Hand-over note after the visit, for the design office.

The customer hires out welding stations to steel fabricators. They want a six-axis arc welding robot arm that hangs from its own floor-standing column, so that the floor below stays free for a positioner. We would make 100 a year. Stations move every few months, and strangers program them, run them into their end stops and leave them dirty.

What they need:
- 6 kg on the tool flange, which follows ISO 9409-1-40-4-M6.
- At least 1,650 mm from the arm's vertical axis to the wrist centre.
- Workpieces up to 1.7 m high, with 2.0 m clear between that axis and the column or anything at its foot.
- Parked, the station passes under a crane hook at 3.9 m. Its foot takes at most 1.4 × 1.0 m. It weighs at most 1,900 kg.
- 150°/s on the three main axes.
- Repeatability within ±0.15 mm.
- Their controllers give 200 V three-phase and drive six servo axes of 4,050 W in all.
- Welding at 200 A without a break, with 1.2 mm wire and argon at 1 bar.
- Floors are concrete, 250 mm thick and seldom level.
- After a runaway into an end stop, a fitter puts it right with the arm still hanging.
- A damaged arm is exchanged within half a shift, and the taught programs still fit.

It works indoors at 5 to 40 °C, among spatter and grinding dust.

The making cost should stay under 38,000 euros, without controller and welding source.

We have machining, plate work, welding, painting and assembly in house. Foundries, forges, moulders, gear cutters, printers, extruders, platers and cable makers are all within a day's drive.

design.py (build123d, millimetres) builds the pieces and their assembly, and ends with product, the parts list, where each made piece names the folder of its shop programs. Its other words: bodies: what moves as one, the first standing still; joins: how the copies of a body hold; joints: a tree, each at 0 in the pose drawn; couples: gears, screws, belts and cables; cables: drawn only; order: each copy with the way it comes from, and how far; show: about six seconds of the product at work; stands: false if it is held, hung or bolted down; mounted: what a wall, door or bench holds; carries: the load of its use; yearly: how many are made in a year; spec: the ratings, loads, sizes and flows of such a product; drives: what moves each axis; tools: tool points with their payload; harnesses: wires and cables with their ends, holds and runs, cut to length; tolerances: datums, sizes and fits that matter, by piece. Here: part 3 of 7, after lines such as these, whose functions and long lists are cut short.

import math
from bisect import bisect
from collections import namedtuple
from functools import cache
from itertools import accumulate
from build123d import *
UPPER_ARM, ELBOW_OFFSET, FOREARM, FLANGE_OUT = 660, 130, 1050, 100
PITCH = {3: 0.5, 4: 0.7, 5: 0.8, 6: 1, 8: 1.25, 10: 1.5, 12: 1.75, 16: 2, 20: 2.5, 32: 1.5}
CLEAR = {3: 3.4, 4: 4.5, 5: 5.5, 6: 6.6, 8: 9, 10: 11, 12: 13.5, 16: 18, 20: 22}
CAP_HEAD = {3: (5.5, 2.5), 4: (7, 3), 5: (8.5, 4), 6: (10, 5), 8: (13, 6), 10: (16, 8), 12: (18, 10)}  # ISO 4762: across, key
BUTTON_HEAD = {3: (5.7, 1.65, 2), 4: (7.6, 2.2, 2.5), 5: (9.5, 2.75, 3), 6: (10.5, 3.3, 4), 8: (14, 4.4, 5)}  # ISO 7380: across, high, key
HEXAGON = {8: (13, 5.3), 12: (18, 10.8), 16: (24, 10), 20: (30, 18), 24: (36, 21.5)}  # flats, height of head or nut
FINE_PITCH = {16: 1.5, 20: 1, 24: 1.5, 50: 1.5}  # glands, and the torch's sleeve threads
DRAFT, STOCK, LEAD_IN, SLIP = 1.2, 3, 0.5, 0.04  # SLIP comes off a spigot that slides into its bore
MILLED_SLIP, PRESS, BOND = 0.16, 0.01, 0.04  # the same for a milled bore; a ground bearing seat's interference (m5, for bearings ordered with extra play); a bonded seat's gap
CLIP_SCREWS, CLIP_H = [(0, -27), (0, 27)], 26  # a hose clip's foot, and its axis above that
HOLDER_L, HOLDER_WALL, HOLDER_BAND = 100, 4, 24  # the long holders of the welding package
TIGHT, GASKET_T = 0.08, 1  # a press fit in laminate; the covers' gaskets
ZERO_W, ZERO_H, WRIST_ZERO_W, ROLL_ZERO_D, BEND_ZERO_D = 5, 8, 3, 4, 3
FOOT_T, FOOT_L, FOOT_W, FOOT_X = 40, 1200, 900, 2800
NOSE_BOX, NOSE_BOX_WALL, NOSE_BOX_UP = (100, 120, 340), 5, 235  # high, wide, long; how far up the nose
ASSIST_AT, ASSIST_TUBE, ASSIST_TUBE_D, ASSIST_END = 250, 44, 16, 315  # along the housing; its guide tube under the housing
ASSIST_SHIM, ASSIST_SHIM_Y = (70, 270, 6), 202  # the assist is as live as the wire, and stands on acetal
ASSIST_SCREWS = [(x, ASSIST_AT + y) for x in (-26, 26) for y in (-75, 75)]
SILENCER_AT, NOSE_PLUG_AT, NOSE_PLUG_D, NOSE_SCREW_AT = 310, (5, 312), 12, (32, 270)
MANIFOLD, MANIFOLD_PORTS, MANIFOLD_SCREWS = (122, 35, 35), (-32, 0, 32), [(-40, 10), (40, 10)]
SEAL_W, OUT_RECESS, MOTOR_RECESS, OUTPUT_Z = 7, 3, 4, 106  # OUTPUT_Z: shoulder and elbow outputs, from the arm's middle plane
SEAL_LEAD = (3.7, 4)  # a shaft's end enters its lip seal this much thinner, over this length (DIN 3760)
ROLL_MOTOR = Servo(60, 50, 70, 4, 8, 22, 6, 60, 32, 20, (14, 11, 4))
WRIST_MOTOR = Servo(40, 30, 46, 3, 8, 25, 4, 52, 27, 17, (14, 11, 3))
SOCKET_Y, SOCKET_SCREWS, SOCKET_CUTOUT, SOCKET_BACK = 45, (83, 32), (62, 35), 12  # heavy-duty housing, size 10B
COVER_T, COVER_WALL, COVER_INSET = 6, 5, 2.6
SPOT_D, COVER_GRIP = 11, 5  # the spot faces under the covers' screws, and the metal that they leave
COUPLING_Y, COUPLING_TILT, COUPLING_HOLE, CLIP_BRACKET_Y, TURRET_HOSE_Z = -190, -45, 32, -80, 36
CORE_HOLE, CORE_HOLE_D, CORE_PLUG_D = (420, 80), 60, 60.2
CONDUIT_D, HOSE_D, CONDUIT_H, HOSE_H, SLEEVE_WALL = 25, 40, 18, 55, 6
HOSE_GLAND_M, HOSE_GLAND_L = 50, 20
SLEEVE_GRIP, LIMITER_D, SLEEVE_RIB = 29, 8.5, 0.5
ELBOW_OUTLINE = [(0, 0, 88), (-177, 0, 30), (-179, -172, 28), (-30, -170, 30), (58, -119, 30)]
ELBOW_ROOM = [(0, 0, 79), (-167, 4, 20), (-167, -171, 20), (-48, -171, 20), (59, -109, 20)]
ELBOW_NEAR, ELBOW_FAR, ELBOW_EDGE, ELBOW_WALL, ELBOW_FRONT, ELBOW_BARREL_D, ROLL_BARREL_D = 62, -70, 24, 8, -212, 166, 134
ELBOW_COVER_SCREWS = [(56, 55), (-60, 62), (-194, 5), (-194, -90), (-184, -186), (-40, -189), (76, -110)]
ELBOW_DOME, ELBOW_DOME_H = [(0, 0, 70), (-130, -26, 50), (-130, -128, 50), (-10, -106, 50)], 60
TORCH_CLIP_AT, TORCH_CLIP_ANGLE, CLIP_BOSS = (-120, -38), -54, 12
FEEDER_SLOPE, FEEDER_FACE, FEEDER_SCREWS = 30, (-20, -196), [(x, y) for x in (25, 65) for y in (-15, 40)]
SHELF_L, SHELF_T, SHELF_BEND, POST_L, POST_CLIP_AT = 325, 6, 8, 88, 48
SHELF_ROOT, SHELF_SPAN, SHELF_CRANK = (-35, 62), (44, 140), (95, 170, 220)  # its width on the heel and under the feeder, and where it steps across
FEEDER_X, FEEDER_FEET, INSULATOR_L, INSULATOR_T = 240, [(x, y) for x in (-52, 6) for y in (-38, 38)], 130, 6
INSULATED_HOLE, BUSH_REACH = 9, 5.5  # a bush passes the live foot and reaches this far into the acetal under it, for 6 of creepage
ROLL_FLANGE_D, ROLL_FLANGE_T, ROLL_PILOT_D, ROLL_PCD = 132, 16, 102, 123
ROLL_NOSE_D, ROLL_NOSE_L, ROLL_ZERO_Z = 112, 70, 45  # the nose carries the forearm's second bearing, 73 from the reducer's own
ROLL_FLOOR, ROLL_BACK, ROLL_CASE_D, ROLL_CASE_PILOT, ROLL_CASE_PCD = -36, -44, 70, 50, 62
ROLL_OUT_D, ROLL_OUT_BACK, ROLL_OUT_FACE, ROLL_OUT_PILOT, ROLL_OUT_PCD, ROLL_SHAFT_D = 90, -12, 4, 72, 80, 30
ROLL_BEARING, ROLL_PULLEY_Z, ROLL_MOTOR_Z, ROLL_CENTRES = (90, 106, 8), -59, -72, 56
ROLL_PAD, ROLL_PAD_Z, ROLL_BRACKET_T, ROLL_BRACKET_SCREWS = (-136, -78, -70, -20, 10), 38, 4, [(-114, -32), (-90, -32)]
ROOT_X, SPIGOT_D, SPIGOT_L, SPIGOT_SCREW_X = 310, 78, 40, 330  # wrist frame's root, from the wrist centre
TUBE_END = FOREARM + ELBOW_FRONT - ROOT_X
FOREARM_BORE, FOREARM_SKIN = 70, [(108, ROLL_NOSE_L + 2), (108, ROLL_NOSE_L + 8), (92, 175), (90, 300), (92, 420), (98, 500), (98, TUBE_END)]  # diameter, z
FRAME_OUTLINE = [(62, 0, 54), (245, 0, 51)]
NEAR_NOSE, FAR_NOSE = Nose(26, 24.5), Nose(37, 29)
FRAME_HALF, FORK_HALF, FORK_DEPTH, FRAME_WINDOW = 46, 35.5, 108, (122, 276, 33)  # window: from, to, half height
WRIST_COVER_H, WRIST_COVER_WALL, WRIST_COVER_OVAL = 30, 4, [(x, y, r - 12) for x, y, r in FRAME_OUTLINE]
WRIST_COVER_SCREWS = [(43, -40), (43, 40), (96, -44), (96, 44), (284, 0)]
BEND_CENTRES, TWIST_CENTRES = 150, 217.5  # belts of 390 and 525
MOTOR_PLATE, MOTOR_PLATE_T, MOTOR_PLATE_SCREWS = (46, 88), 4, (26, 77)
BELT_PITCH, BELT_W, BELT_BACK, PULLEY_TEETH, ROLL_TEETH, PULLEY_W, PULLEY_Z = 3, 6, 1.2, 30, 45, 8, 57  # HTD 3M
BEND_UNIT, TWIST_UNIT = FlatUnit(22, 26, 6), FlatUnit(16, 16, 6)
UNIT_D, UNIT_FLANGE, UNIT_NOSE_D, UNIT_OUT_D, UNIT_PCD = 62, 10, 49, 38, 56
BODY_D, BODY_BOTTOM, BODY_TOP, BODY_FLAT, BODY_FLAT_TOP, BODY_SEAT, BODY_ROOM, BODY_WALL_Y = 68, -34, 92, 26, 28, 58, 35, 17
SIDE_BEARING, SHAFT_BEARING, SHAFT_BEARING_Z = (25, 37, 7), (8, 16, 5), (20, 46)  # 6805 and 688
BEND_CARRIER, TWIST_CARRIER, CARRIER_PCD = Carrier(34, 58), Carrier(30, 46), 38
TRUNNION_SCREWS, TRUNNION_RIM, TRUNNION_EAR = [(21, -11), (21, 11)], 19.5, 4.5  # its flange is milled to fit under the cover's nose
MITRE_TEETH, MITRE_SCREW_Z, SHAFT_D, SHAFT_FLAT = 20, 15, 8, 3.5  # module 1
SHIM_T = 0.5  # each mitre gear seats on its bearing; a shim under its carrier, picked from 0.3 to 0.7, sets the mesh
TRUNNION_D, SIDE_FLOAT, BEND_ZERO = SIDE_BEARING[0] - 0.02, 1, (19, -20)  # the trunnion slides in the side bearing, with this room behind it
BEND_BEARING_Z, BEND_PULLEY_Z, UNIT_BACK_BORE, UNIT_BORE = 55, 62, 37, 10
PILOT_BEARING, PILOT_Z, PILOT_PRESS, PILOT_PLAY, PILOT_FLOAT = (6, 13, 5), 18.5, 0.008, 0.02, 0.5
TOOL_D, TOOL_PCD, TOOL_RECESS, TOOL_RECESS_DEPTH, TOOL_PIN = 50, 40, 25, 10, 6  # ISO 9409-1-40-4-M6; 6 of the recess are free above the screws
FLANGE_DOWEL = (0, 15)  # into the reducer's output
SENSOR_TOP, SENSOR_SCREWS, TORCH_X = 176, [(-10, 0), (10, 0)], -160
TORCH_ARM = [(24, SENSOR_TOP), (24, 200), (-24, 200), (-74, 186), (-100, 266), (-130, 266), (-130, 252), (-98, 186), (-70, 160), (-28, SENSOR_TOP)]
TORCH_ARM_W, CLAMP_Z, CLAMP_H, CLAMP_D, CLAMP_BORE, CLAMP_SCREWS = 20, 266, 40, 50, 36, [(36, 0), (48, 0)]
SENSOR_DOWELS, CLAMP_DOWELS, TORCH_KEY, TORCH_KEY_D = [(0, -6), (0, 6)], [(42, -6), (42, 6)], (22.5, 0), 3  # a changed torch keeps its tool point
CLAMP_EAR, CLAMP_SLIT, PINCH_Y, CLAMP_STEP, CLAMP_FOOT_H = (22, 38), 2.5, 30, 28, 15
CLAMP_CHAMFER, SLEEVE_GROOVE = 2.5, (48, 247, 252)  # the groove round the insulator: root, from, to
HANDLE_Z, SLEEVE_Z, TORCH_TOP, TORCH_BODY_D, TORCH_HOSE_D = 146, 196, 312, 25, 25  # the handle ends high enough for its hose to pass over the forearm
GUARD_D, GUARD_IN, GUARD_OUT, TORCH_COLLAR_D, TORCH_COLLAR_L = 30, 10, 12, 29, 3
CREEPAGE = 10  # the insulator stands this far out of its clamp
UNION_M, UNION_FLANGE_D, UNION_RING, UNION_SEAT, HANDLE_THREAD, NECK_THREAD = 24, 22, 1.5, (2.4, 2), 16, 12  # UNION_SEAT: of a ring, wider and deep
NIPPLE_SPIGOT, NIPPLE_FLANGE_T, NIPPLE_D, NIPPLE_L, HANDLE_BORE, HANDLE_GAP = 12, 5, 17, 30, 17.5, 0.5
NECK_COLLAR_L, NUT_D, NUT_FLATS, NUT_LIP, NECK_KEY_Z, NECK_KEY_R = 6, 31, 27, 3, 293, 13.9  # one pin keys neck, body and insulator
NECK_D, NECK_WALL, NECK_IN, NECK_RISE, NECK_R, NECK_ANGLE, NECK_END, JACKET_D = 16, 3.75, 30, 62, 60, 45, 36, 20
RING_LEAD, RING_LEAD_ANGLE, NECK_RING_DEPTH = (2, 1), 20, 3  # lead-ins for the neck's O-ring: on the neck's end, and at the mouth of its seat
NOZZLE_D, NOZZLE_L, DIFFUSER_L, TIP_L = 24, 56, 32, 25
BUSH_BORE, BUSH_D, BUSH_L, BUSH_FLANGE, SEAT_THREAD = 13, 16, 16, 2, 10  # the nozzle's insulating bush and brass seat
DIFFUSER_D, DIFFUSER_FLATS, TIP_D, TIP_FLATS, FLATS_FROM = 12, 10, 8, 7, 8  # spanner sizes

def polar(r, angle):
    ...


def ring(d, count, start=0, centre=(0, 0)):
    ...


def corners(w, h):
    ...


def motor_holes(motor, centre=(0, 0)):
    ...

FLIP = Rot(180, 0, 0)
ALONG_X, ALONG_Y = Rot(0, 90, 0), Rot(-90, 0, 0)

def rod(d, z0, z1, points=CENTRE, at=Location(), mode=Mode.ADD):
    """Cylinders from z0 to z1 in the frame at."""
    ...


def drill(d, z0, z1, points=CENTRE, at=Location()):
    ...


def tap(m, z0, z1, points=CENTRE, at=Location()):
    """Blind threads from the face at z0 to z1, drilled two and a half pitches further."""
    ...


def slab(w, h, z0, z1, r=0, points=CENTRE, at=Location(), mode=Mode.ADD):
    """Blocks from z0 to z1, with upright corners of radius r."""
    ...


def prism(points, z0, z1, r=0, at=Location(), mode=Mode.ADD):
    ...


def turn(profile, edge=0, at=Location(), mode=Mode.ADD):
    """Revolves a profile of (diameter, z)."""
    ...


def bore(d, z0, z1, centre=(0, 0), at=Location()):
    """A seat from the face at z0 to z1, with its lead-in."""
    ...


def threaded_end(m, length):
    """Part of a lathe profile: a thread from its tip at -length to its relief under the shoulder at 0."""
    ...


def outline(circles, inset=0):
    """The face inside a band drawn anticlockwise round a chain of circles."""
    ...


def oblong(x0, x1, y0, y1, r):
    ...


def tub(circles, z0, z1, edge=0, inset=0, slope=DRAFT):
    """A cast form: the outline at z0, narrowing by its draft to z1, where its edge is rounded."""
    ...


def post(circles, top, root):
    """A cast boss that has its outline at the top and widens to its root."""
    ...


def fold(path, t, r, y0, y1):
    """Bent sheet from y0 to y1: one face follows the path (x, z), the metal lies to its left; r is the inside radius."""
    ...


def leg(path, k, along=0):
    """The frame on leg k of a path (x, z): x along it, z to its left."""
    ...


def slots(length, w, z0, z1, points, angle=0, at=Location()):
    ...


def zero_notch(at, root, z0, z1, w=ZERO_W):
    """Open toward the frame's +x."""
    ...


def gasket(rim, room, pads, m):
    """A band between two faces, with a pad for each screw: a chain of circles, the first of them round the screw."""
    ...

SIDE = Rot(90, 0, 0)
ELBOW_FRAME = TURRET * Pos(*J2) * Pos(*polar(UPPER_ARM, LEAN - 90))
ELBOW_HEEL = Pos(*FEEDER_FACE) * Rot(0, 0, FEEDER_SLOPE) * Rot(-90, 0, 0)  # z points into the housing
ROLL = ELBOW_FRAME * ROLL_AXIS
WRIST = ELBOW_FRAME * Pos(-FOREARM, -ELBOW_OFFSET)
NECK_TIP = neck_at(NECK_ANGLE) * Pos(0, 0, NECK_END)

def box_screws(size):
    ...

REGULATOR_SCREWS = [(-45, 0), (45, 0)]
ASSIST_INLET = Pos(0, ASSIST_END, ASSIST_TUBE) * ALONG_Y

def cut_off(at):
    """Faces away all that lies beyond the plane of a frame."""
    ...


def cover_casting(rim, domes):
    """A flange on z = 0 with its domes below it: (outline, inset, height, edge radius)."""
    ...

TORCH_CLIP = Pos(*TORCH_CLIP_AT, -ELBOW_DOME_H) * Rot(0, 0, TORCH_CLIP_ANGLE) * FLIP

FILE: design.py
@cache
def elbow_cover_casting():
    with BuildPart() as part:
        add(cover_casting(ELBOW_OUTLINE, [(ELBOW_DOME, 0, ELBOW_DOME_H, 26)]))
        add([TORCH_CLIP * post([(*p, 5)], -CLIP_BOSS, -2) for p in CLIP_SCREWS])
    return part.part


def make_elbow_cover():
    with BuildPart() as part:
        add(elbow_cover_casting())
        cut_off(Location())
        drill(CLEAR[5], 0, -COVER_T, ELBOW_COVER_SCREWS)
        drill(SPOT_D, -COVER_GRIP, -COVER_T, ELBOW_COVER_SCREWS)
        drill(5, 0, -CLIP_BOSS, CLIP_SCREWS, TORCH_CLIP)
    return part.part


def make_elbow_gasket():
    return gasket(outline(ELBOW_OUTLINE, COVER_INSET), outline(ELBOW_ROOM), [[(*p, 7)] for p in ELBOW_COVER_SCREWS], 5)


ROLL_BRACKET = Pos(ELBOW_FRONT - ROLL_MOTOR_Z - ROLL_BRACKET_T, ROLL_CENTRES - ELBOW_OFFSET, ROLL_PAD_Z) * Rot(0, 180, 0)
ROLL_BRACKET_PATH = [(-64, 0), (0, 0), (0, ROLL_PAD_Z + 33)]


def make_roll_motor_bracket():
    web = leg(ROLL_BRACKET_PATH, 1, ROLL_PAD_Z)
    with BuildPart() as part:
        fold(ROLL_BRACKET_PATH, ROLL_BRACKET_T, ROLL_BRACKET_T, -33, 54)
        slab(70, 30, 0, ROLL_BRACKET_T, 4, [(20, 48)], web, Mode.SUBTRACT)
        drill(ROLL_MOTOR.pilot_d + 0.3, 0, ROLL_BRACKET_T, at=web)
        drill(ROLL_MOTOR.m, 0, ROLL_BRACKET_T, motor_holes(ROLL_MOTOR), web)
        slots(11, CLEAR[5], ROLL_PAD_Z - ROLL_BRACKET_T, ROLL_PAD_Z, ROLL_BRACKET_SCREWS, 90, ROLL_BRACKET.inverse())
    return part.part


POST_TOP = polar(POST_L, 90 - FEEDER_SLOPE)
SHELF_PATH = [(0, 0), (SHELF_L, 0), (SHELF_L + POST_TOP[0], POST_TOP[1])]
SHELF = ELBOW_FRAME * ELBOW_HEEL * Pos(0, 0, -SHELF_T)
SHELF_MIDDLE, INSULATOR = sum(SHELF_SPAN) / 2, (INSULATOR_L, SHELF_SPAN[1] - SHELF_SPAN[0])
FEEDER_SEAT = Pos(FEEDER_X, SHELF_MIDDLE, SHELF_T)
POST_CLIP = leg(SHELF_PATH, 1, POST_CLIP_AT) * Pos(0, SHELF_MIDDLE) * FLIP


def make_feeder_shelf():
    (near, far), (near_end, far_end), (first, middle, last), end = SHELF_ROOT, SHELF_SPAN, SHELF_CRANK, SHELF_L + POST_L
    with BuildPart() as part:
        fold(SHELF_PATH, SHELF_T, SHELF_BEND, near, far_end)
        prism([(0, near), (first, near), (last, near_end), (end, near_end), (end, far_end), (middle, far_end), (first, far), (0, far)], 0, 2 * POST_L, 12, mode=Mode.INTERSECT)
        drill(CLEAR[8], 0, SHELF_T, FEEDER_SCREWS)
        drill(6, -SHELF_T, 0, FEEDER_FEET, FEEDER_SEAT)
        drill(5, -SHELF_T, 0, CLIP_SCREWS, POST_CLIP)
    return part.part


def make_feeder_insulator():
    with BuildPart() as part:
        slab(*INSULATOR, 0, INSULATOR_T, 6)
        drill(INSULATED_HOLE, 0, INSULATOR_T, FEEDER_FEET)
    return part.part


# ======== Forearm

ROLL_BEARING_Z = ROLL_NOSE_L - ROLL_BEARING[2]
ROLL_HOUSING = [(ROLL_CASE_PILOT, ROLL_BACK), (ROLL_PILOT_D - 2, ROLL_BACK), (ROLL_PILOT_D - 2, -14), (ROLL_PILOT_D - MILLED_SLIP, -12), (ROLL_PILOT_D - MILLED_SLIP, 0),
                (ROLL_FLANGE_D, 0), (ROLL_FLANGE_D, ROLL_FLANGE_T), (ROLL_NOSE_D, ROLL_FLANGE_T), (ROLL_NOSE_D, ROLL_NOSE_L), (ROLL_BEARING[1] + BOND, ROLL_NOSE_L),
                (ROLL_BEARING[1] + BOND, ROLL_BEARING_Z - 1), (ROLL_OUT_D + 2, ROLL_BEARING_Z - 1), (ROLL_OUT_D + 2, ROLL_FLOOR), (ROLL_CASE_PILOT, ROLL_FLOOR)]
FOREARM_TUBE = [(ROLL_OUT_PILOT, ROLL_OUT_FACE), (ROLL_BEARING[0] - 1, ROLL_OUT_FACE), (ROLL_BEARING[0] - 1, ROLL_BEARING_Z - 3), (ROLL_BEARING[0] - BOND, ROLL_BEARING_Z - 1),
                (ROLL_BEARING[0] - BOND, ROLL_NOSE_L), (94, ROLL_NOSE_L), (94, FOREARM_SKIN[0][1]), *FOREARM_SKIN,
                (SPIGOT_D, TUBE_END), (SPIGOT_D, TUBE_END - SPIGOT_L - 2), (FOREARM_BORE, TUBE_END - SPIGOT_L - 6), (FOREARM_BORE, 12), (ROLL_OUT_PILOT, 10)]
ROLL_ZERO = Pos(0, 0, ROLL_ZERO_Z) * SIDE
ROLL_TUBE = [(20, 9), (28, 9), (28, 7), (20 - BOND, 7), (20 - BOND, 0), (19.6, -1), (19.6, -64), (16, -64), (16, 5)]
SPIGOT_ANGLES = (30, 90, 150, 210, 270, 330)
SPIGOT_HEAD_R = 48.4  # the countersunk heads lie just under the tube's skin


def make_roll_housing():
    with BuildPart() as part:
        turn(ROLL_HOUSING, LEAD_IN)
        drill(CLEAR[5], 0, ROLL_FLANGE_T, ring(ROLL_PCD, 8, 22.5))
        drill(CLEAR[4], ROLL_BACK, ROLL_FLOOR, ring(ROLL_CASE_PCD, 8, 22.5))
        drill(ROLL_ZERO_D, 0, ROLL_NOSE_D, at=ROLL_ZERO)
    return part.part


SPIGOT_SCREWS = [Pos(0, 0, TUBE_END + ROOT_X - SPIGOT_SCREW_X) * Rot(0, 0, a) * ALONG_X for a in SPIGOT_ANGLES]


def make_forearm_tube():
    with BuildPart() as part:
        turn(FOREARM_TUBE, LEAD_IN)
        tap(4, ROLL_OUT_FACE, ROLL_OUT_FACE + 11, ring(ROLL_OUT_PCD, 12))
        drill(ROLL_ZERO_D, FOREARM_BORE / 2 + 3.5, ROLL_NOSE_D, at=ROLL_ZERO)
        for at in SPIGOT_SCREWS:
            turn([(0, 30), (CLEAR[6], 30), (CLEAR[6], SPIGOT_HEAD_R - 3.42), (15.44, SPIGOT_HEAD_R + 1), (0, SPIGOT_HEAD_R + 1)], at=at, mode=Mode.SUBTRACT)
    return part.part


def make_roll_cable_tube():
    with BuildPart() as part:
        turn(ROLL_TUBE, LEAD_IN)
    return part.part


# ======== Wrist


def nose_outline(nose):
    return [(0, 0, nose.r), (FRAME_OUTLINE[0][0], 0, nose.r)]


@cache
def wrist_frame_casting():
    x0, x1, half = FRAME_WINDOW
    face = FRAME_HALF + STOCK
    with BuildPart() as part:
        add([tub(circles, 0, side * face) for side, nose in ((1, NEAR_NOSE), (-1, FAR_NOSE)) for circles in (FRAME_OUTLINE, nose_outline(nose))])
        turn([(0, 270), (88, 270), (FOREARM_SKIN[-1][0] - 1, 298), (FOREARM_SKIN[-1][0] - 1, ROOT_X + STOCK), (SPIGOT_D + 2 * STOCK, ROOT_X + STOCK + 1),
              (SPIGOT_D + 2 * STOCK, ROOT_X + SPIGOT_L + STOCK - 1), (0, ROOT_X + SPIGOT_L + STOCK + 1)], at=ALONG_X * Rot(0, 0, 90))
        add([post(oblong(x0, x1, -half, half, 12), 0, side * (face + 1)) for side in (-1, 1)], mode=Mode.SUBTRACT)
    return part.part


def plate_holes(centres):
    return [(centres + x, y) for x, y in corners(*MOTOR_PLATE_SCREWS)]


ROOT_BORE, ROOT_ROOM = 25, 54


def wrist_frame_cores():
    """The cores of the fork and of the spigot, with their prints; both leave stock."""
    with BuildPart() as gap:
        slab(FORK_DEPTH + 60, 2 * (FORK_HALF - STOCK), -75, 75, 11, [(FORK_DEPTH / 2 - 30 - STOCK, 0)], ALONG_Y)
    with BuildPart() as root:
        rod(ROOT_ROOM - 2 * STOCK, ROOT_X + STOCK, ROOT_X + 2.5 * SPIGOT_L, at=ALONG_X)
    return [gap.part, root.part]

def make_wrist_frame():
    with BuildPart() as part:
        add(wrist_frame_casting())
        slab(2 * FORK_DEPTH, 2 * FORK_HALF, -60, 60, 11, at=ALONG_Y, mode=Mode.SUBTRACT)
        for at, centres in ((Location(), TWIST_CENTRES), (FLIP, BEND_CENTRES)):
            cut_off(at * Pos(0, 0, FRAME_HALF))
            drill(4, FRAME_HALF, FORK_HALF, WRIST_COVER_SCREWS[:4], at)
            tap(4, FRAME_HALF, FRAME_HALF - 10, WRIST_COVER_SCREWS[4:] + plate_holes(centres), at)
        bore(BEND_CARRIER.pilot_d, FRAME_HALF, 0)
        drill(3, FRAME_HALF, 0, TRUNNION_SCREWS)
        drill(BEND_ZERO_D, FRAME_HALF, 0, [BEND_ZERO])
        bore(UNIT_NOSE_D, FRAME_HALF, 0, at=FLIP)
        drill(3, FRAME_HALF, 0, ring(UNIT_PCD, 6), FLIP)
        turn([(SPIGOT_D - SLIP, ROOT_X), (110, ROOT_X), (110, 360), (0, 360), (0, ROOT_X + SPIGOT_L), (SPIGOT_D - SLIP, ROOT_X + SPIGOT_L)], at=ALONG_X, mode=Mode.SUBTRACT)
        drill(ROOT_BORE, 260, ROOT_X, at=ALONG_X)
        drill(ROOT_ROOM, ROOT_X, ROOT_X + SPIGOT_L, at=ALONG_X)
        for at in SPIGOT_SCREWS:
            drill(6, 20, 40, at=WRIST.inverse() * ROLL * at)
    return part.part


@cache
def wrist_cover_casting(nose):
    wall, inside = WRIST_COVER_WALL, WRIST_COVER_H - WRIST_COVER_WALL
    with BuildPart() as part:
        add(tub(FRAME_OUTLINE, -2, WRIST_COVER_H, 9, 1))
        add(tub(WRIST_COVER_OVAL, WRIST_COVER_H - 1, WRIST_COVER_H + 3, slope=45))
        add(tub(nose_outline(nose), -2, nose.high, 8, 1))
        with BuildPart(mode=Mode.SUBTRACT):
            add(tub(FRAME_OUTLINE, -2, inside, 5, 1 + wall))
            add(tub(WRIST_COVER_OVAL, inside - 1, inside + 3, inset=wall, slope=45))
            add(tub(nose_outline(nose), -2, nose.high - wall, 4, 1 + wall))
            add([post([(*p, 6)], -3, inside + 4) for p in WRIST_COVER_SCREWS[:4]], mode=Mode.SUBTRACT)
            add(post([(*WRIST_COVER_SCREWS[4], 6), (300, 0, 6)], -3, inside + 4), mode=Mode.SUBTRACT)
    return part.part


WRIST_COVER_GRIP = 22


def wrist_cover(nose):
    with BuildPart() as part:
        add(wrist_cover_casting(nose))
        cut_off(FLIP)
        drill(CLEAR[4], 0, WRIST_COVER_GRIP, WRIST_COVER_SCREWS)
        drill(8, WRIST_COVER_GRIP, WRIST_COVER_H + 4, WRIST_COVER_SCREWS)
    return part.part


def make_wrist_cover():
    return wrist_cover(NEAR_NOSE)


def make_far_wrist_cover():
    return wrist_cover(FAR_NOSE)


def wrist_gasket(nose):
    pads = [[(x, y, 6), (x, 2 * y, 6) if y else (x + 16, 0, 6)] for x, y in WRIST_COVER_SCREWS]
    rim, room = ((outline(FRAME_OUTLINE, inset) + outline(nose_outline(nose), inset)).face() for inset in (1, 2 + WRIST_COVER_WALL))
    return gasket(rim, room, pads, 4)


def make_wrist_gasket():
    return wrist_gasket(NEAR_NOSE)


def make_far_wrist_gasket():
    return wrist_gasket(FAR_NOSE)


@cache
def make_wrist_motor_plate():
    with BuildPart() as part:
        slab(*MOTOR_PLATE, 0, MOTOR_PLATE_T, 4)
        drill(WRIST_MOTOR.pilot_d + 0.3, 0, MOTOR_PLATE_T)
        drill(WRIST_MOTOR.m, 0, MOTOR_PLATE_T, motor_holes(WRIST_MOTOR))
        slots(9, CLEAR[4], 0, MOTOR_PLATE_T, corners(*MOTOR_PLATE_SCREWS))
    return part.part


WRIST_BODY = [(0, BODY_BOTTOM), (BODY_D - 4, BODY_BOTTOM), (BODY_D, BODY_BOTTOM + 2), (BODY_D, BODY_TOP), (UNIT_D, BODY_TOP),
              (UNIT_D, BODY_SEAT), (TWIST_CARRIER.flange_d + 2, BODY_SEAT), (TWIST_CARRIER.flange_d + 2, FRAME_HALF), (TWIST_CARRIER.pilot_d, FRAME_HALF),
              (TWIST_CARRIER.pilot_d, 18), (25, 15), (25, 0), (0, 0)]
WRIST_PORTS = [Rot(0, 0, a) * Pos(BODY_D / 2, 0) * ALONG_X for a in (0, 180)]  # grease goes in at one and out at the other
CARRIER_SCREWS = ring(CARRIER_PCD, 4)
BODY_NOTCH, BODY_NOTCH_FLOOR = SIDE * Rot(0, 0, 90), BODY_D / 2 - 1.2


def make_wrist_body():
    far, near = ALONG_Y, SIDE
    with BuildPart() as part:
        turn(WRIST_BODY, LEAD_IN)
        slab(BODY_D, 20, BODY_BOTTOM, BODY_FLAT_TOP, points=[(0, side * (BODY_FLAT + 10)) for side in (-1, 1)], mode=Mode.SUBTRACT)
        bore(UNIT_OUT_D, BODY_FLAT, FRAME_HALF - BEND_UNIT.nose, at=far)
        drill(CLEAR[4], BODY_FLAT, BODY_WALL_Y, ring(BEND_UNIT.out_pcd, BEND_UNIT.out_count), far)
        drill(BODY_ROOM, BODY_FLAT, -BODY_WALL_Y, at=near)
        bore(SIDE_BEARING[1] + BOND, BODY_FLAT, BODY_FLAT - SIDE_BEARING[2], at=near)
        bore(PILOT_BEARING[1] + PILOT_PLAY, FRAME_HALF - BEND_UNIT.nose, PILOT_Z - PILOT_FLOAT, at=far)
        drill(BEND_ZERO_D, BODY_FLAT, BODY_FLAT - 6, [BEND_ZERO], near)
        zero_notch(BODY_NOTCH, BODY_TOP - ZERO_H, BODY_NOTCH_FLOOR, BODY_D, WRIST_ZERO_W)
        for port in WRIST_PORTS:
            drill(6, 0, -8, at=port)
            drill(6 - PITCH[6], 0, -BODY_D / 2, at=port)
        tap(3, BODY_SEAT, BODY_SEAT - 7, ring(UNIT_PCD, 6))
        tap(3, FRAME_HALF, FRAME_HALF - 7, CARRIER_SCREWS)
    return part.part


def carrier_profile(size, stock=0):
    """Holds a mitre shaft's two bearings; z from the wrist centre. stock: left on the nose for grinding."""
    nose, seat = BODY_FLAT - SIDE_BEARING[2], SHAFT_BEARING_Z[1] + SHAFT_BEARING[2]
    inside, outside, shoulder, flange = SHAFT_BEARING[1] + BOND, TRUNNION_D + stock, BODY_FLAT + SIDE_FLOAT, FRAME_HALF + SHIM_T
    return [(inside, nose), (outside, nose), (outside, shoulder), (28, shoulder), (28, 36), (size.pilot_d - SLIP, 36),
            (size.pilot_d - SLIP, flange), (size.flange_d, flange), (size.flange_d, FRAME_HALF + 4), (26, FRAME_HALF + 4), (26, seat + 3),
            (14, seat + 3), (14, seat), (inside, seat)]


def trunnion_flange():
    return outline([(0, 0, TRUNNION_RIM), *[(*p, TRUNNION_EAR) for p in TRUNNION_SCREWS]])


def make_bend_trunnion():
    with BuildPart() as part:
        turn(carrier_profile(BEND_CARRIER), 0.4)
        extrude(trunnion_flange(), PULLEY_Z, dir=(0, 0, 1), mode=Mode.INTERSECT)
        drill(CLEAR[3], FRAME_HALF, FRAME_HALF + 4, TRUNNION_SCREWS)
    return part.part


def make_twist_carrier():
    with BuildPart() as part:
        turn(carrier_profile(TWIST_CARRIER), 0.4)
        drill(CLEAR[3], FRAME_HALF, FRAME_HALF + 4, CARRIER_SCREWS)
    return part.part


def shim(size, flange, screws):
    with BuildPart() as part:
        extrude(flange, SHIM_T, dir=(0, 0, 1))
        drill(size.pilot_d + 0.4, 0, SHIM_T)
        drill(CLEAR[3], 0, SHIM_T, screws)
    return part.part


def make_trunnion_shim():
    return shim(BEND_CARRIER, trunnion_flange(), TRUNNION_SCREWS)


def make_carrier_shim():
    return shim(TWIST_CARRIER, outline([(0, 0, TWIST_CARRIER.flange_d / 2)]), CARRIER_SCREWS)


UNIT_BACK, BEND_COLLAR_Z = FRAME_HALF + UNIT_FLANGE, BEND_BEARING_Z + SHAFT_BEARING[2]
BEND_PLATE_TOP, BEND_SPIGOT_Z = BEND_COLLAR_Z + 1, BEND_BEARING_Z - 0.5
BEND_PLATE = [(SHAFT_BEARING[1] + BOND, BEND_SPIGOT_Z), (UNIT_BACK_BORE - SLIP, BEND_SPIGOT_Z), (UNIT_BACK_BORE - SLIP, UNIT_BACK), (UNIT_D, UNIT_BACK),
              (UNIT_D, BEND_PLATE_TOP), (14, BEND_PLATE_TOP), (14, BEND_COLLAR_Z), (SHAFT_BEARING[1] + BOND, BEND_COLLAR_Z)]


def make_bend_bearing_plate():
    with BuildPart() as part:
        turn(BEND_PLATE, 0.3)
        drill(CLEAR[3], UNIT_BACK, BEND_PLATE_TOP, ring(UNIT_PCD, 6))
    return part.part


# Ground lengths (diameter, from, to): the gear's sliding seat, a bearing's seat, the relief and the other bearing's seat
SHAFT_STEPS = [8, *(z + w for z in SHAFT_BEARING_Z for w in (0, SHAFT_BEARING[2]))]
SHAFT_SEATS = [(SHAFT_D + fit, z0, z1) for fit, z0, z1 in zip((-0.02, PRESS, -0.06, PRESS), SHAFT_STEPS, SHAFT_STEPS[1:])]
SHAFT_FLATS = [(8, 18), (PULLEY_Z + 1, PULLEY_Z + PULLEY_W)]
# The same for the bend: the pilot bearing's seat, the wave generator's bonded seat and the main bearing's seat
BEND_STEPS = [PILOT_Z, PILOT_Z + PILOT_BEARING[2], BEND_BEARING_Z, BEND_COLLAR_Z]
BEND_SEATS = list(zip((PILOT_BEARING[0] + PILOT_PRESS, SHAFT_D - 0.02, SHAFT_D + PRESS), BEND_STEPS, BEND_STEPS[1:]))
BEND_FLATS = [(BEND_STEPS[1] - 1, BEND_SPIGOT_Z), (BEND_PULLEY_Z + 1, BEND_PULLEY_Z + PULLEY_W)]
BEARING_SPACER = [(d, z) for d, z in zip((13.5, 15.9, 15.9, 13.5), [SHAFT_BEARING_Z[0] + SHAFT_BEARING[2]] * 2 + [SHAFT_BEARING_Z[1]] * 2)]


def flat(z0, z1):
    slab(4, SHAFT_D, z0, z1, points=[(SHAFT_FLAT + 2, 0)], mode=Mode.SUBTRACT)


def shaft_profile(seats, pulley_z):
    """The seats, a collar, and the end for a pulley."""
    return [(0, seats[0][1]), *((d, z) for d, *ends in seats for z in ends),
            (10, seats[-1][2]), (10, pulley_z), (SHAFT_D, pulley_z), (SHAFT_D, pulley_z + PULLEY_W), (0, pulley_z + PULLEY_W)]


def input_shaft(seats, pulley_z, flats):
    with BuildPart() as part:
        turn(shaft_profile(seats, pulley_z), 0.3)
        for z0, z1 in flats:
            flat(z0, z1)
    return part.part


@cache
def make_mitre_shaft():
    return input_shaft(SHAFT_SEATS, PULLEY_Z, SHAFT_FLATS)


def make_bend_shaft():
    return input_shaft(BEND_SEATS, BEND_PULLEY_Z, BEND_FLATS)


@cache
def make_bearing_spacer():
    with BuildPart() as part:
        turn(BEARING_SPACER)
    return part.part


TWIST_FACE = BODY_SEAT + UNIT_FLANGE + TWIST_UNIT.nose
TOOL_FLANGE = [(0, TWIST_FACE), (UNIT_OUT_D, TWIST_FACE), (UNIT_OUT_D, TWIST_FACE - 2), (TOOL_D - SEAL_LEAD[0], TWIST_FACE - 2), (TOOL_D, BODY_TOP - SEAL_W),
               (TOOL_D, FLANGE_OUT), (TOOL_RECESS, FLANGE_OUT), (TOOL_RECESS, FLANGE_OUT - TOOL_RECESS_DEPTH), (0, FLANGE_OUT - TOOL_RECESS_DEPTH)]
FLANGE_NOTCH, FLANGE_ZERO = Rot(0, 0, -90), TOOL_D / 2 - WRIST_ZERO_W
TOOL_HOLES = ring(TOOL_PCD, 4, 45)


def make_tool_flange():
    with BuildPart() as part:
        turn(TOOL_FLANGE, LEAD_IN)
        drill(CLEAR[4], TWIST_FACE, FLANGE_OUT, ring(TWIST_UNIT.out_pcd, TWIST_UNIT.out_count))
        tap(6, FLANGE_OUT, FLANGE_OUT - 9, TOOL_HOLES)
        drill(TOOL_PIN, FLANGE_OUT, FLANGE_OUT - 7, [(TOOL_PCD / 2, 0)])
        drill(4, TWIST_FACE, TWIST_FACE + 5, [FLANGE_DOWEL])
        zero_notch(FLANGE_NOTCH, FLANGE_ZERO, BODY_TOP + 2, FLANGE_OUT, WRIST_ZERO_W)
    return part.part


# ======== Torch


def torch_arm_outline():
    with BuildSketch() as shape:
        Polygon(*TORCH_ARM, align=None)
        fillet([shape.vertices().sort_by_distance((*TORCH_ARM[k], 0))[0] for k in (3, 9)], 6)
    return shape.face()


def make_torch_arm():
    with BuildPart() as part:
        extrude(SIDE * torch_arm_outline(), TORCH_ARM_W / 2, both=True)
        drill(CLEAR[5], SENSOR_TOP, CLAMP_Z, SENSOR_SCREWS)
        tap(5, CLAMP_Z, CLAMP_Z - 12, CLAMP_SCREWS, Pos(TORCH_X, 0))
        drill(4, SENSOR_TOP, SENSOR_TOP + 8, SENSOR_DOWELS)
        drill(4, CLAMP_Z, CLAMP_Z - 8, CLAMP_DOWELS, Pos(TORCH_X, 0))
    return part.part


def clamp_outline():
    with BuildSketch() as shape:
        Circle(CLAMP_D / 2)
        with Locations((28, 0)):
            Rectangle(54, TORCH_ARM_W)
        with Locations((0, CLAMP_EAR[1] / 2)):
            Rectangle(*CLAMP_EAR)
        fillet([v for v in shape.vertices() if abs(math.hypot(v.X, v.Y) - CLAMP_D / 2) < 0.01], 6)
    return shape.face()


PINCH = Pos(0, PINCH_Y, CLAMP_H / 2) * Rot(0, -90, 0)


def make_torch_clamp():
    with BuildPart() as part:
        extrude(clamp_outline(), CLAMP_H)
        chamfer(part.faces().sort_by(Axis.Z)[-1].edges(), CLAMP_CHAMFER)
        slab(CLAMP_D, CLAMP_D, CLAMP_FOOT_H, CLAMP_H, points=[(CLAMP_STEP + CLAMP_D / 2, 0)], mode=Mode.SUBTRACT)
        bore(CLAMP_BORE, 0, CLAMP_H)
        slab(CLAMP_SLIT, CLAMP_EAR[1], 0, CLAMP_H, points=[(0, CLAMP_EAR[1] / 2)], mode=Mode.SUBTRACT)
        drill(CLEAR[5], 0, CLAMP_H, CLAMP_SCREWS)
        drill(4, 0, 8, CLAMP_DOWELS)
        drill(TORCH_KEY_D, 0, 7, [TORCH_KEY])
        drill(CLEAR[5], 0, CLAMP_EAR[0] / 2, at=PINCH)
        drill(5, 0, -CLAMP_EAR[0] / 2, at=PINCH)
    return part.part


CLAMP_TOP = CLAMP_Z + CLAMP_H
SLEEVE_TOP = CLAMP_TOP + CREEPAGE
NECK_SHOULDER, NUT_ROOM = TORCH_TOP - NECK_THREAD, NUT_D + 1
COLLAR_SEAT = NECK_SHOULDER - TORCH_COLLAR_L  # the live body lies sunk in the insulator, under the neck's nut
TORCH_SLEEVE = [(TORCH_BODY_D, SLEEVE_Z), (38, SLEEVE_Z), (42, SLEEVE_Z + 6), (42, 232), (52, 237), (52, CLAMP_Z), (CLAMP_BORE, CLAMP_Z), (CLAMP_BORE, SLEEVE_TOP),
                (NUT_ROOM, SLEEVE_TOP), (NUT_ROOM, COLLAR_SEAT), (TORCH_BODY_D, COLLAR_SEAT)]
KEYWAY, KEYWAY_FROM, KEYWAY_FLOOR = ALONG_X * Rot(0, 0, 180), CLAMP_Z - 8, TORCH_KEY[0] - 2
NECK_KEY, NECK_KEY_L, NECK_KEY_ROOM = Pos(0, 0, NECK_KEY_Z) * ALONG_X, 8, 2.5  # the slots in neck and insulator end this far past the pin's axis
TORCH_SHOULDER = SLEEVE_Z + 1
BODY_START, NECK_BORE, UNION_BORE = TORCH_SHOULDER - HANDLE_THREAD, NECK_D + 0.1, UNION_M - FINE_PITCH[UNION_M]
NECK_RING_D, RING_SLOPE, NECK_START = NECK_D + UNION_SEAT[0], math.tan(math.radians(RING_LEAD_ANGLE)), TORCH_TOP - NECK_IN
NECK_LEAD_D = NECK_D - 2 * RING_LEAD[0] * RING_SLOPE
TORCH_BODY = [
    (NIPPLE_SPIGOT, BODY_START + UNION_SEAT[1]), (NIPPLE_SPIGOT + UNION_SEAT[0], BODY_START + UNION_SEAT[1]), (NIPPLE_SPIGOT + UNION_SEAT[0], BODY_START),
    *[(d, TORCH_SHOULDER + z) for d, z in threaded_end(UNION_M, HANDLE_THREAD)], (UNION_M, TORCH_SHOULDER),
    (TORCH_BODY_D + TIGHT, TORCH_SHOULDER + 2), (TORCH_BODY_D + TIGHT, COLLAR_SEAT), (TORCH_COLLAR_D, COLLAR_SEAT), (TORCH_COLLAR_D, NECK_SHOULDER),
    *[(d, NECK_SHOULDER - z) for d, z in threaded_end(UNION_M, NECK_THREAD)[::-1]],
    (NECK_RING_D + 2 * RING_LEAD[1] * RING_SLOPE, TORCH_TOP), (NECK_RING_D, TORCH_TOP - RING_LEAD[1]), (NECK_RING_D, TORCH_TOP - NECK_RING_DEPTH), (NECK_BORE, TORCH_TOP - NECK_RING_DEPTH),
    (NECK_BORE, NECK_START - 1), (NIPPLE_SPIGOT, NECK_START - 1),
]
HANDLE_TOP, HANDLE_LIP, HANDLE_TAPPED = SLEEVE_Z - HANDLE_GAP, BODY_START - NIPPLE_FLANGE_T, HANDLE_THREAD + 1
TORCH_HANDLE = [(GUARD_D, HANDLE_Z), (34, HANDLE_Z), (36, HANDLE_Z + 24), (36, HANDLE_TOP), (UNION_BORE, HANDLE_TOP), (UNION_BORE, HANDLE_LIP), (HANDLE_BORE, HANDLE_LIP),
                (HANDLE_BORE, HANDLE_LIP - 8), (TORCH_HOSE_D + 1, HANDLE_LIP - 8), (TORCH_HOSE_D + 1, HANDLE_Z + GUARD_IN), (GUARD_D, HANDLE_Z + GUARD_IN)]
NUT_Z, NUT_SEAT, NUT_TAPPED = NECK_SHOULDER + 1, TORCH_TOP + NECK_COLLAR_L, NECK_THREAD + 2
JACKET_Z, NUT_TOP = NUT_SEAT + NUT_LIP, NUT_SEAT + 2 * NUT_LIP
NECK_COLLAR = [(NECK_BORE, TORCH_TOP), (UNION_FLANGE_D, TORCH_TOP), (UNION_FLANGE_D, NUT_SEAT), (NECK_BORE, NUT_SEAT)]
NECK_NUT = [(UNION_BORE, NUT_Z), (NUT_D, NUT_Z), (NUT_D, NUT_TOP), (JACKET_D + 0.4, NUT_TOP), (JACKET_D + 0.4, JACKET_Z), (NECK_D + 0.5, JACKET_Z), (NECK_D + 0.5, NUT_SEAT),
            (UNION_BORE, NUT_SEAT)]
# The bush is pressed onto the diffuser's knurl and into the brass seat, onto which the nozzle screws, M20 x 1
DIFFUSER = [(5, -13), *threaded_end(10, 13), (BUSH_BORE + TIGHT, 0), (BUSH_BORE + TIGHT, BUSH_L), (15, BUSH_L), (15, BUSH_L + 2), (DIFFUSER_D, BUSH_L + 2),
            (DIFFUSER_D, DIFFUSER_L), (5, DIFFUSER_L)]
GAS_HOLES = [Pos(0, 0, BUSH_L + 4) * Rot(0, 0, a) * ALONG_X for a in (0, 90, 180, 270)]
CONTACT_TIP = [(2.5, -8), *threaded_end(6, 8), (TIP_D, 0), (TIP_D, TIP_L - 8), (5, TIP_L), (1.4, TIP_L), (1.4, 15), (2.5, 14.8)]
NOZZLE_BUSH = [(BUSH_BORE, 0), (NOZZLE_D, 0), (NOZZLE_D, BUSH_FLANGE), (BUSH_D + TIGHT, BUSH_FLANGE), (BUSH_D + TIGHT, BUSH_L), (BUSH_BORE, BUSH_L)]
NOZZLE_SEAT = [(BUSH_D, -SEAT_THREAD), *threaded_end(20, SEAT_THREAD), (NOZZLE_D, 0), (NOZZLE_D, BUSH_FLANGE), (BUSH_D, BUSH_FLANGE)]
NOZZLE_Z, NOZZLE_THREAD = 2 * BUSH_FLANGE, SEAT_THREAD + 2
NOZZLE = [(19, NOZZLE_Z), (NOZZLE_D, NOZZLE_Z), (NOZZLE_D, 34), (18, NOZZLE_L), (15, NOZZLE_L), (19, 34)]


def turned_piece(profile, edge=LEAD_IN):
    with BuildPart() as part:
        turn(profile, edge)
    return part.part


def make_torch_insulator():
    root, z0, z1 = SLEEVE_GROOVE
    with BuildPart() as part:
        turn(TORCH_SLEEVE, LEAD_IN)
        turn([(root, z0), (2 * root, z0), (2 * root, z1), (root, z1)], mode=Mode.SUBTRACT)
        zero_notch(KEYWAY, KEYWAY_FROM, KEYWAY_FLOOR, CLAMP_D, TORCH_KEY_D)
        zero_notch(Rot(0, 0, 180), -NECK_KEY_R - TORCH_KEY_D / 2, NECK_KEY_Z - NECK_KEY_ROOM, COLLAR_SEAT, TORCH_KEY_D)
    return part.part


def make_torch_body():
    with BuildPart() as part:
        turn(TORCH_BODY, 0.3)
        drill(TORCH_KEY_D, 0, TORCH_BODY_D, at=NECK_KEY)
    return part.part


def make_torch_handle():
    with BuildPart() as part:
        turn(TORCH_HANDLE, LEAD_IN)
        drill(UNION_M, HANDLE_TOP, HANDLE_TOP - HANDLE_TAPPED)
    return part.part


def make_neck_collar():
    return turned_piece(NECK_COLLAR, 0.2)


def make_neck_nut():
    with BuildPart() as part:
        turn(NECK_NUT, 0.3)
        drill(UNION_M, NUT_Z, NUT_Z + NUT_TAPPED)
        spanner_flats(NUT_FLATS, SLEEVE_TOP + 1, NUT_TOP)
    return part.part


def neck_tube(outside, inside, start):
    with BuildPart() as part:
        with BuildLine(Plane.XZ):
            Line((0, start), (0, TORCH_TOP + NECK_RISE))
            bow = CenterArc((NECK_R, TORCH_TOP + NECK_RISE), NECK_R, 180, -NECK_ANGLE)
            Line(bow @ 1, (NECK_TIP.position.X, NECK_TIP.position.Z))
        with BuildSketch(Plane.XY.offset(start)):
            Circle(outside / 2)
            Circle(inside / 2, mode=Mode.SUBTRACT)
        sweep()
    return part.part


def make_torch_neck():
    with BuildPart() as part:
        add(neck_tube(NECK_D, NECK_D - 2 * NECK_WALL, NECK_START))
        turn([(NECK_LEAD_D, NECK_START), (NECK_D, NECK_START), (NECK_D, NECK_START + RING_LEAD[0])], mode=Mode.SUBTRACT)
        drill(10, -16, 0, at=NECK_TIP)
        zero_notch(NECK_KEY, -NECK_KEY_ROOM, 0, NECK_D, TORCH_KEY_D)
    return part.part


def spanner_flats(size, z0, z1):
    slab(2 * size, size, z0, z1, points=[(0, -size), (0, size)], mode=Mode.SUBTRACT)


# ======== Standard parts


def hexagon(flats, z0, z1, mode=Mode.ADD):
    prism(ring(flats / math.cos(math.pi / 6), 6), z0, z1, mode=mode)


@cache
def cap_screw(m, length):
    d, key = CAP_HEAD[m]
    with BuildPart() as part:
        turn([(0, -length), (m, -length), (m, 0), (d, 0), (d, 0.9 * m), (0.9 * d, m), (0, m)])
        hexagon(key, 0.45 * m, m, Mode.SUBTRACT)
    return part.part


@cache
def button_screw(m, length):
    d, h, key = BUTTON_HEAD[m]
    with BuildPart() as part:
        turn([(0, -length), (m, -length), (m, 0), (d, 0), (d, 0.15 * h), (0.85 * d, 0.55 * h), (0.5 * d, h), (0, h)])
        hexagon(key, 0.4 * h, h, Mode.SUBTRACT)
    return part.part


@cache
def countersunk_screw(m, length):
    with BuildPart() as part:
        turn([(0, -length), (m, -length), (m, -0.62 * m), (2.24 * m, 0), (0, 0)])
        hexagon(BUTTON_HEAD[m][2], -0.44 * m, 0, Mode.SUBTRACT)
    return part.part


@cache
def set_screw(m, length):
    with BuildPart() as part:
        turn([(0, -length), (m, -length), (m, 0), (0, 0)], 0.12 * m)
        hexagon(m / 2, -m / 2, 0, Mode.SUBTRACT)
    return part.part


@cache
def hex_bolt(m, length):
    with BuildPart() as part:
        rod(m, -length, 0)
        hexagon(HEXAGON[m][0], 0, HEXAGON[m][1])
    return part.part


@cache
def nut(m):
    with BuildPart() as part:
        hexagon(HEXAGON[m][0], 0, HEXAGON[m][1])
        drill(m, 0, HEXAGON[m][1])
    return part.part


@cache
def bush(inside, outside, z0, z1, edge=0):
    """Washers, pins, studs, standoffs and buffers."""
    return turned_piece([(inside, z0), (outside, z0), (outside, z1), (inside, z1)], edge)


@cache
def anchor():
    # Its 170 mm in the floor are left off
    with BuildPart() as part:
        rod(24, 0, FOOT_T + 36)
        rod(44, FOOT_T, FOOT_T + 4)
        hexagon(HEXAGON[24][0], FOOT_T + 4, FOOT_T + 4 + HEXAGON[24][1])
    return part.part


@cache
def earth_stud():
    """M6; the ring terminal lies between its collar and its nut."""
    with BuildPart() as part:
        rod(6, -6, 13)
        hexagon(11, 0, 4)
        hexagon(10, 5.5, 10.5)
    return part.part


@cache
def diamond_pin(d=8, head=10, length=22):
    """Its e7 head is relieved along x, so that it locates across x only; its shank is p6."""
    with BuildPart() as part:
        add(bush(0, d - 0.03, 0, head + 2, LEAD_IN))
        add(bush(0, d + 0.02, head, length, LEAD_IN))
        for side in (-1, 1):
            prism([(side * x * d / 8, y * d / 8) for x, y in ((0.5, -4.5), (5, -4.5), (5, 4.5), (0.5, 4.5), (3, 0))[::side]], 0, head, mode=Mode.SUBTRACT)
    return part.part


@cache
def compression_limiter():
    top = SLEEVE_GRIP
    return turned_piece([(CLEAR[6], 0), (LIMITER_D, 0), (LIMITER_D, top), (12, top), (12, top + 1), (CLEAR[6], top + 1)], 0)


@cache
def insulating_bush():
    """Keeps the live feeder or wire assist from its screws."""
    return turned_piece([(6.2, -BUSH_REACH), (8.8, -BUSH_REACH), (8.8, 6), (14, 6), (14, 8), (6.2, 8)], 0)


@cache
def bearing_ring(size, outer):
    inside, outside, width = size
    race = inside + 0.32 * (outside - inside)
    return bush(race + 0.1, outside, 0, width, 0.3) if outer else bush(inside, race, 0, width, 0.3)


def lip_seal(shaft, seat):
    return turned_piece([(shaft + 2, 0), (seat, 0), (seat, SEAL_W), (seat - 3, SEAL_W), (seat - 3, 2), (shaft + 4, 2), (shaft + 3, 6), (shaft, 6), (shaft, 4)], 0)


@cache
def o_ring(inside, cord):
    with BuildPart() as part:
        Torus((inside + cord) / 2, cord / 2)
    return part.part


@cache
def grease_nipple():
    with BuildPart() as part:
        turn([(0, -7), (8, -7), (8, 1), (5, 5), (4.5, 8), (6.5, 10), (4, 13), (0, 13)])
        hexagon(9, 0.5, 4.5)
    return part.part


@cache
def screw_plug(m):
    with BuildPart() as part:
        rod(m, -m, 1)
        hexagon(m + 3, 0.5, 5)
    return part.part


def core_plug():
    return turned_piece([(0, 10), (CORE_PLUG_D, 10), (CORE_PLUG_D, 1), (CORE_HOLE_D - 3, 1), (CORE_HOLE_D - 3, 8.5), (0, 8.5)])


@cache
def gland(cable_d, m=32, length=10):
    """Pitch 1.5, its thread toward -z."""
    with BuildPart() as part:
        turn([(cable_d, -length), (m, -length), (m, 0), (m + 3, 0), (m + 3, 16), (cable_d + 5, 22), (cable_d, 22)])
        hexagon(m + 3.5, 0, 6)
        drill(cable_d, 0, 6)
    return part.part


@cache
def gland_nut():
    with BuildPart() as part:
        hexagon(HOSE_GLAND_M + 10, 0, 6)
        drill(HOSE_GLAND_M, 0, 6)
    return part.part


def pressure_gauge():
    with BuildPart() as part:
        turn([(3, -8), (8, -8), (8, 10), (36, 10), (40, 12), (40, 32), (36, 32), (36, 30), (0, 30), (0, 6), (3, 6)])
        hexagon(11, 0.5, 10)
        drill(3, 0, 6)
    return part.part


def silencer():
    return turned_piece([(6, -5), (12, -5), (12, 0), (40, 0), (40, 14), (20, 22), (14, 38), (0, 38), (0, 30), (6, 30)])


def blanking_plug():
    return turned_piece([(0, -NOSE_BOX_WALL), (NOSE_PLUG_D, -NOSE_BOX_WALL), (NOSE_PLUG_D, 0), (16, 0), (15, 1.5), (0, 1.5)], 0)


def kink_guard():
    """Squeezed onto the torch hose by the handle's bore."""
    return turned_piece([(TORCH_HOSE_D, -GUARD_OUT), (GUARD_D - 2, -GUARD_OUT), (GUARD_D + 4, 0), (GUARD_D, 0), (GUARD_D, GUARD_IN), (TORCH_HOSE_D, GUARD_IN)], 0)


@cache
def grommet(wall, d):
    return turned_piece([(d, 0), (d + 4, 4), (d + 16, 4), (d + 16, 0), (d + 10, 0), (d + 10, -wall), (d + 13, -wall), (d + 8, -wall - 4), (d + 4, -wall - 4), (d, -wall)], 0)


@cache
def hose_clip(d):
    # A hinged clip, drawn shut and in one piece
    with BuildPart() as part:
        slab(24, 66, 0, 6, 5)
        slab(24, 26, 0, CLIP_H)
        rod(d + 5, -20, 20, at=Pos(0, 0, CLIP_H) * ALONG_X)
        drill(d, -20, 20, at=Pos(0, 0, CLIP_H) * ALONG_X)
        drill(CLEAR[5], 0, 6, CLIP_SCREWS)
    return part.part


@cache
def hose_holder():
    # A hinged sleeve with bell mouths, drawn shut and in one piece
    half, outside, along = HOLDER_L / 2, HOSE_D + 2 * HOLDER_WALL, Pos(0, 0, CLIP_H) * ALONG_X
    with BuildPart() as part:
        slab(HOLDER_BAND, 66, 0, 6, 5)
        slab(HOLDER_BAND, 26, 0, CLIP_H)
        turn([(0, -half), (outside, -half), (outside, half), (0, half)], 1, along)
        rod(outside + 3, -HOLDER_BAND / 2, HOLDER_BAND / 2, at=along)
        mouth = [(HOSE_D, half - 12), (HOSE_D + 4, half), (0, half)]
        turn([(d, -x) for d, x in mouth[::-1]] + mouth, at=along, mode=Mode.SUBTRACT)
        drill(CLEAR[5], 0, 6, CLIP_SCREWS)
        drill(CAP_HEAD[5][0] + 1, 6, 2 * CLIP_H, CLIP_SCREWS)
    return part.part


def hose_coupling():
    """Takes current, gas, air and signals through the turret's wall and turns them upward."""
    with BuildPart() as part:
        slab(40, 66, 0, 6, 13)
        rod(COUPLING_HOLE - 1, -20, CLIP_H)
        turn([(0, -42), (30, -42), (42, -32), (42, 20), (0, 20)], at=Pos(0, 0, CLIP_H) * ALONG_X)
        drill(CLEAR[5], 0, 6, CLIP_SCREWS)
    return part.part


@cache
def base_socket():
    with BuildPart() as part:
        slab(93, 43, 0, 5, 4)
        slab(73, 43, 0, 27, 5)
        slab(60, 34, -SOCKET_BACK, 0, 2)
        slab(14, 49, 14, 26, 2, [(-22, 0), (22, 0)])
        slab(62, 34, 15, 27, 2, mode=Mode.SUBTRACT)
        drill(CLEAR[4], 0, 5, corners(*SOCKET_SCREWS))
    return part.part


PLUG_EXIT = Pos(-66, 0, 76) * Rot(0, -90, 0)


@cache
def base_plug():
    with BuildPart() as part:
        slab(73, 43, 27, 99, 5)
        chamfer(part.edges().group_by(Axis.Z)[-1], 4)
        slab(62, 34, 15, 27, 2)
        turn([(0, -31), (32, -31), (32, -6), (26, 0), (0, 0)], at=PLUG_EXIT)
    return part.part


def wall_box(size):
    w, h, depth = size
    with BuildPart() as part:
        slab(w - 4, h - 4, 0, depth - 20, 8)
        slab(w, h, depth - 20, depth, 10)
        fillet(part.edges().group_by(Axis.Z)[-1], 4)
        drill(12, 4, depth, box_screws(size))
        drill(CLEAR[6], 0, 4, box_screws(size))
    return part.part

def gas_regulator():
    with BuildPart() as part:
        slab(110, 24, 0, 4, 4)
        rod(46, 0, 58)
        turn([(0, -88), (28, -88), (28, -50), (20, -45), (20, 30), (14, 34), (14, 118), (0, 118)], at=Pos(0, 0, MANIFOLD[2] / 2) * ALONG_Y)
        drill(CLEAR[6], 0, 4, REGULATOR_SCREWS)
    return part.part


@cache
def hose_cock():
    with BuildPart() as part:
        turn([(4, -8), (8, -8), (8, 0), (18, 0), (18, 28), (12, 30), (12, 40), (4, 40)])
        slab(6, 14, 10, 18, points=[(0, 14)])
        slab(26, 4, 9, 19, 1, [(0, 21)])
    return part.part


@cache
def hose_tail():
    return turned_piece([(4, -8), (8, -8), (8, 0), (14, 0), (14, 22), (8, 24), (8, 40), (4, 40)], 0)


def wire_assist():
    """Air motor with its straight-through feed head, and the guide tube that leads wire and air through the nose plate."""
    foot, end = ASSIST_SHIM[2], ASSIST_END - ASSIST_AT
    with BuildPart() as part:
        slab(66, 170, foot, foot + 6, 5, [(0, ASSIST_AT)])
        prism([(-foot - 2, -end), (-48, -end), (-76, -35), (-76, 55), (-66, end), (-foot - 2, end)], -34, 34, 4, Pos(0, ASSIST_AT) * ALONG_X)
        along = Pos(0, 0, ASSIST_TUBE) * ALONG_Y
        rod(ASSIST_TUBE_D, -30, ASSIST_AT, at=along)
        rod(34, 70, 100, at=along)
        slab(16, 20, foot, 30, points=[(0, 85)])
        drill(INSULATED_HOLE, foot, foot + 6, ASSIST_SCREWS)
        drill(12, 0, -14, at=ASSIST_INLET)
    return part.part


# ======== Motors and reducers


def motor_body(motor, z0, z1):
    """The square frame, its corners relieved for the screws."""
    notch = motor.side - motor.pcd / math.sqrt(2) + CAP_HEAD[motor.m][0] + 1
    slab(motor.side, motor.side, z0, z1)
    slab(notch, notch, z0, z1, motor.m / 2, corners(motor.side, motor.side), mode=Mode.SUBTRACT)
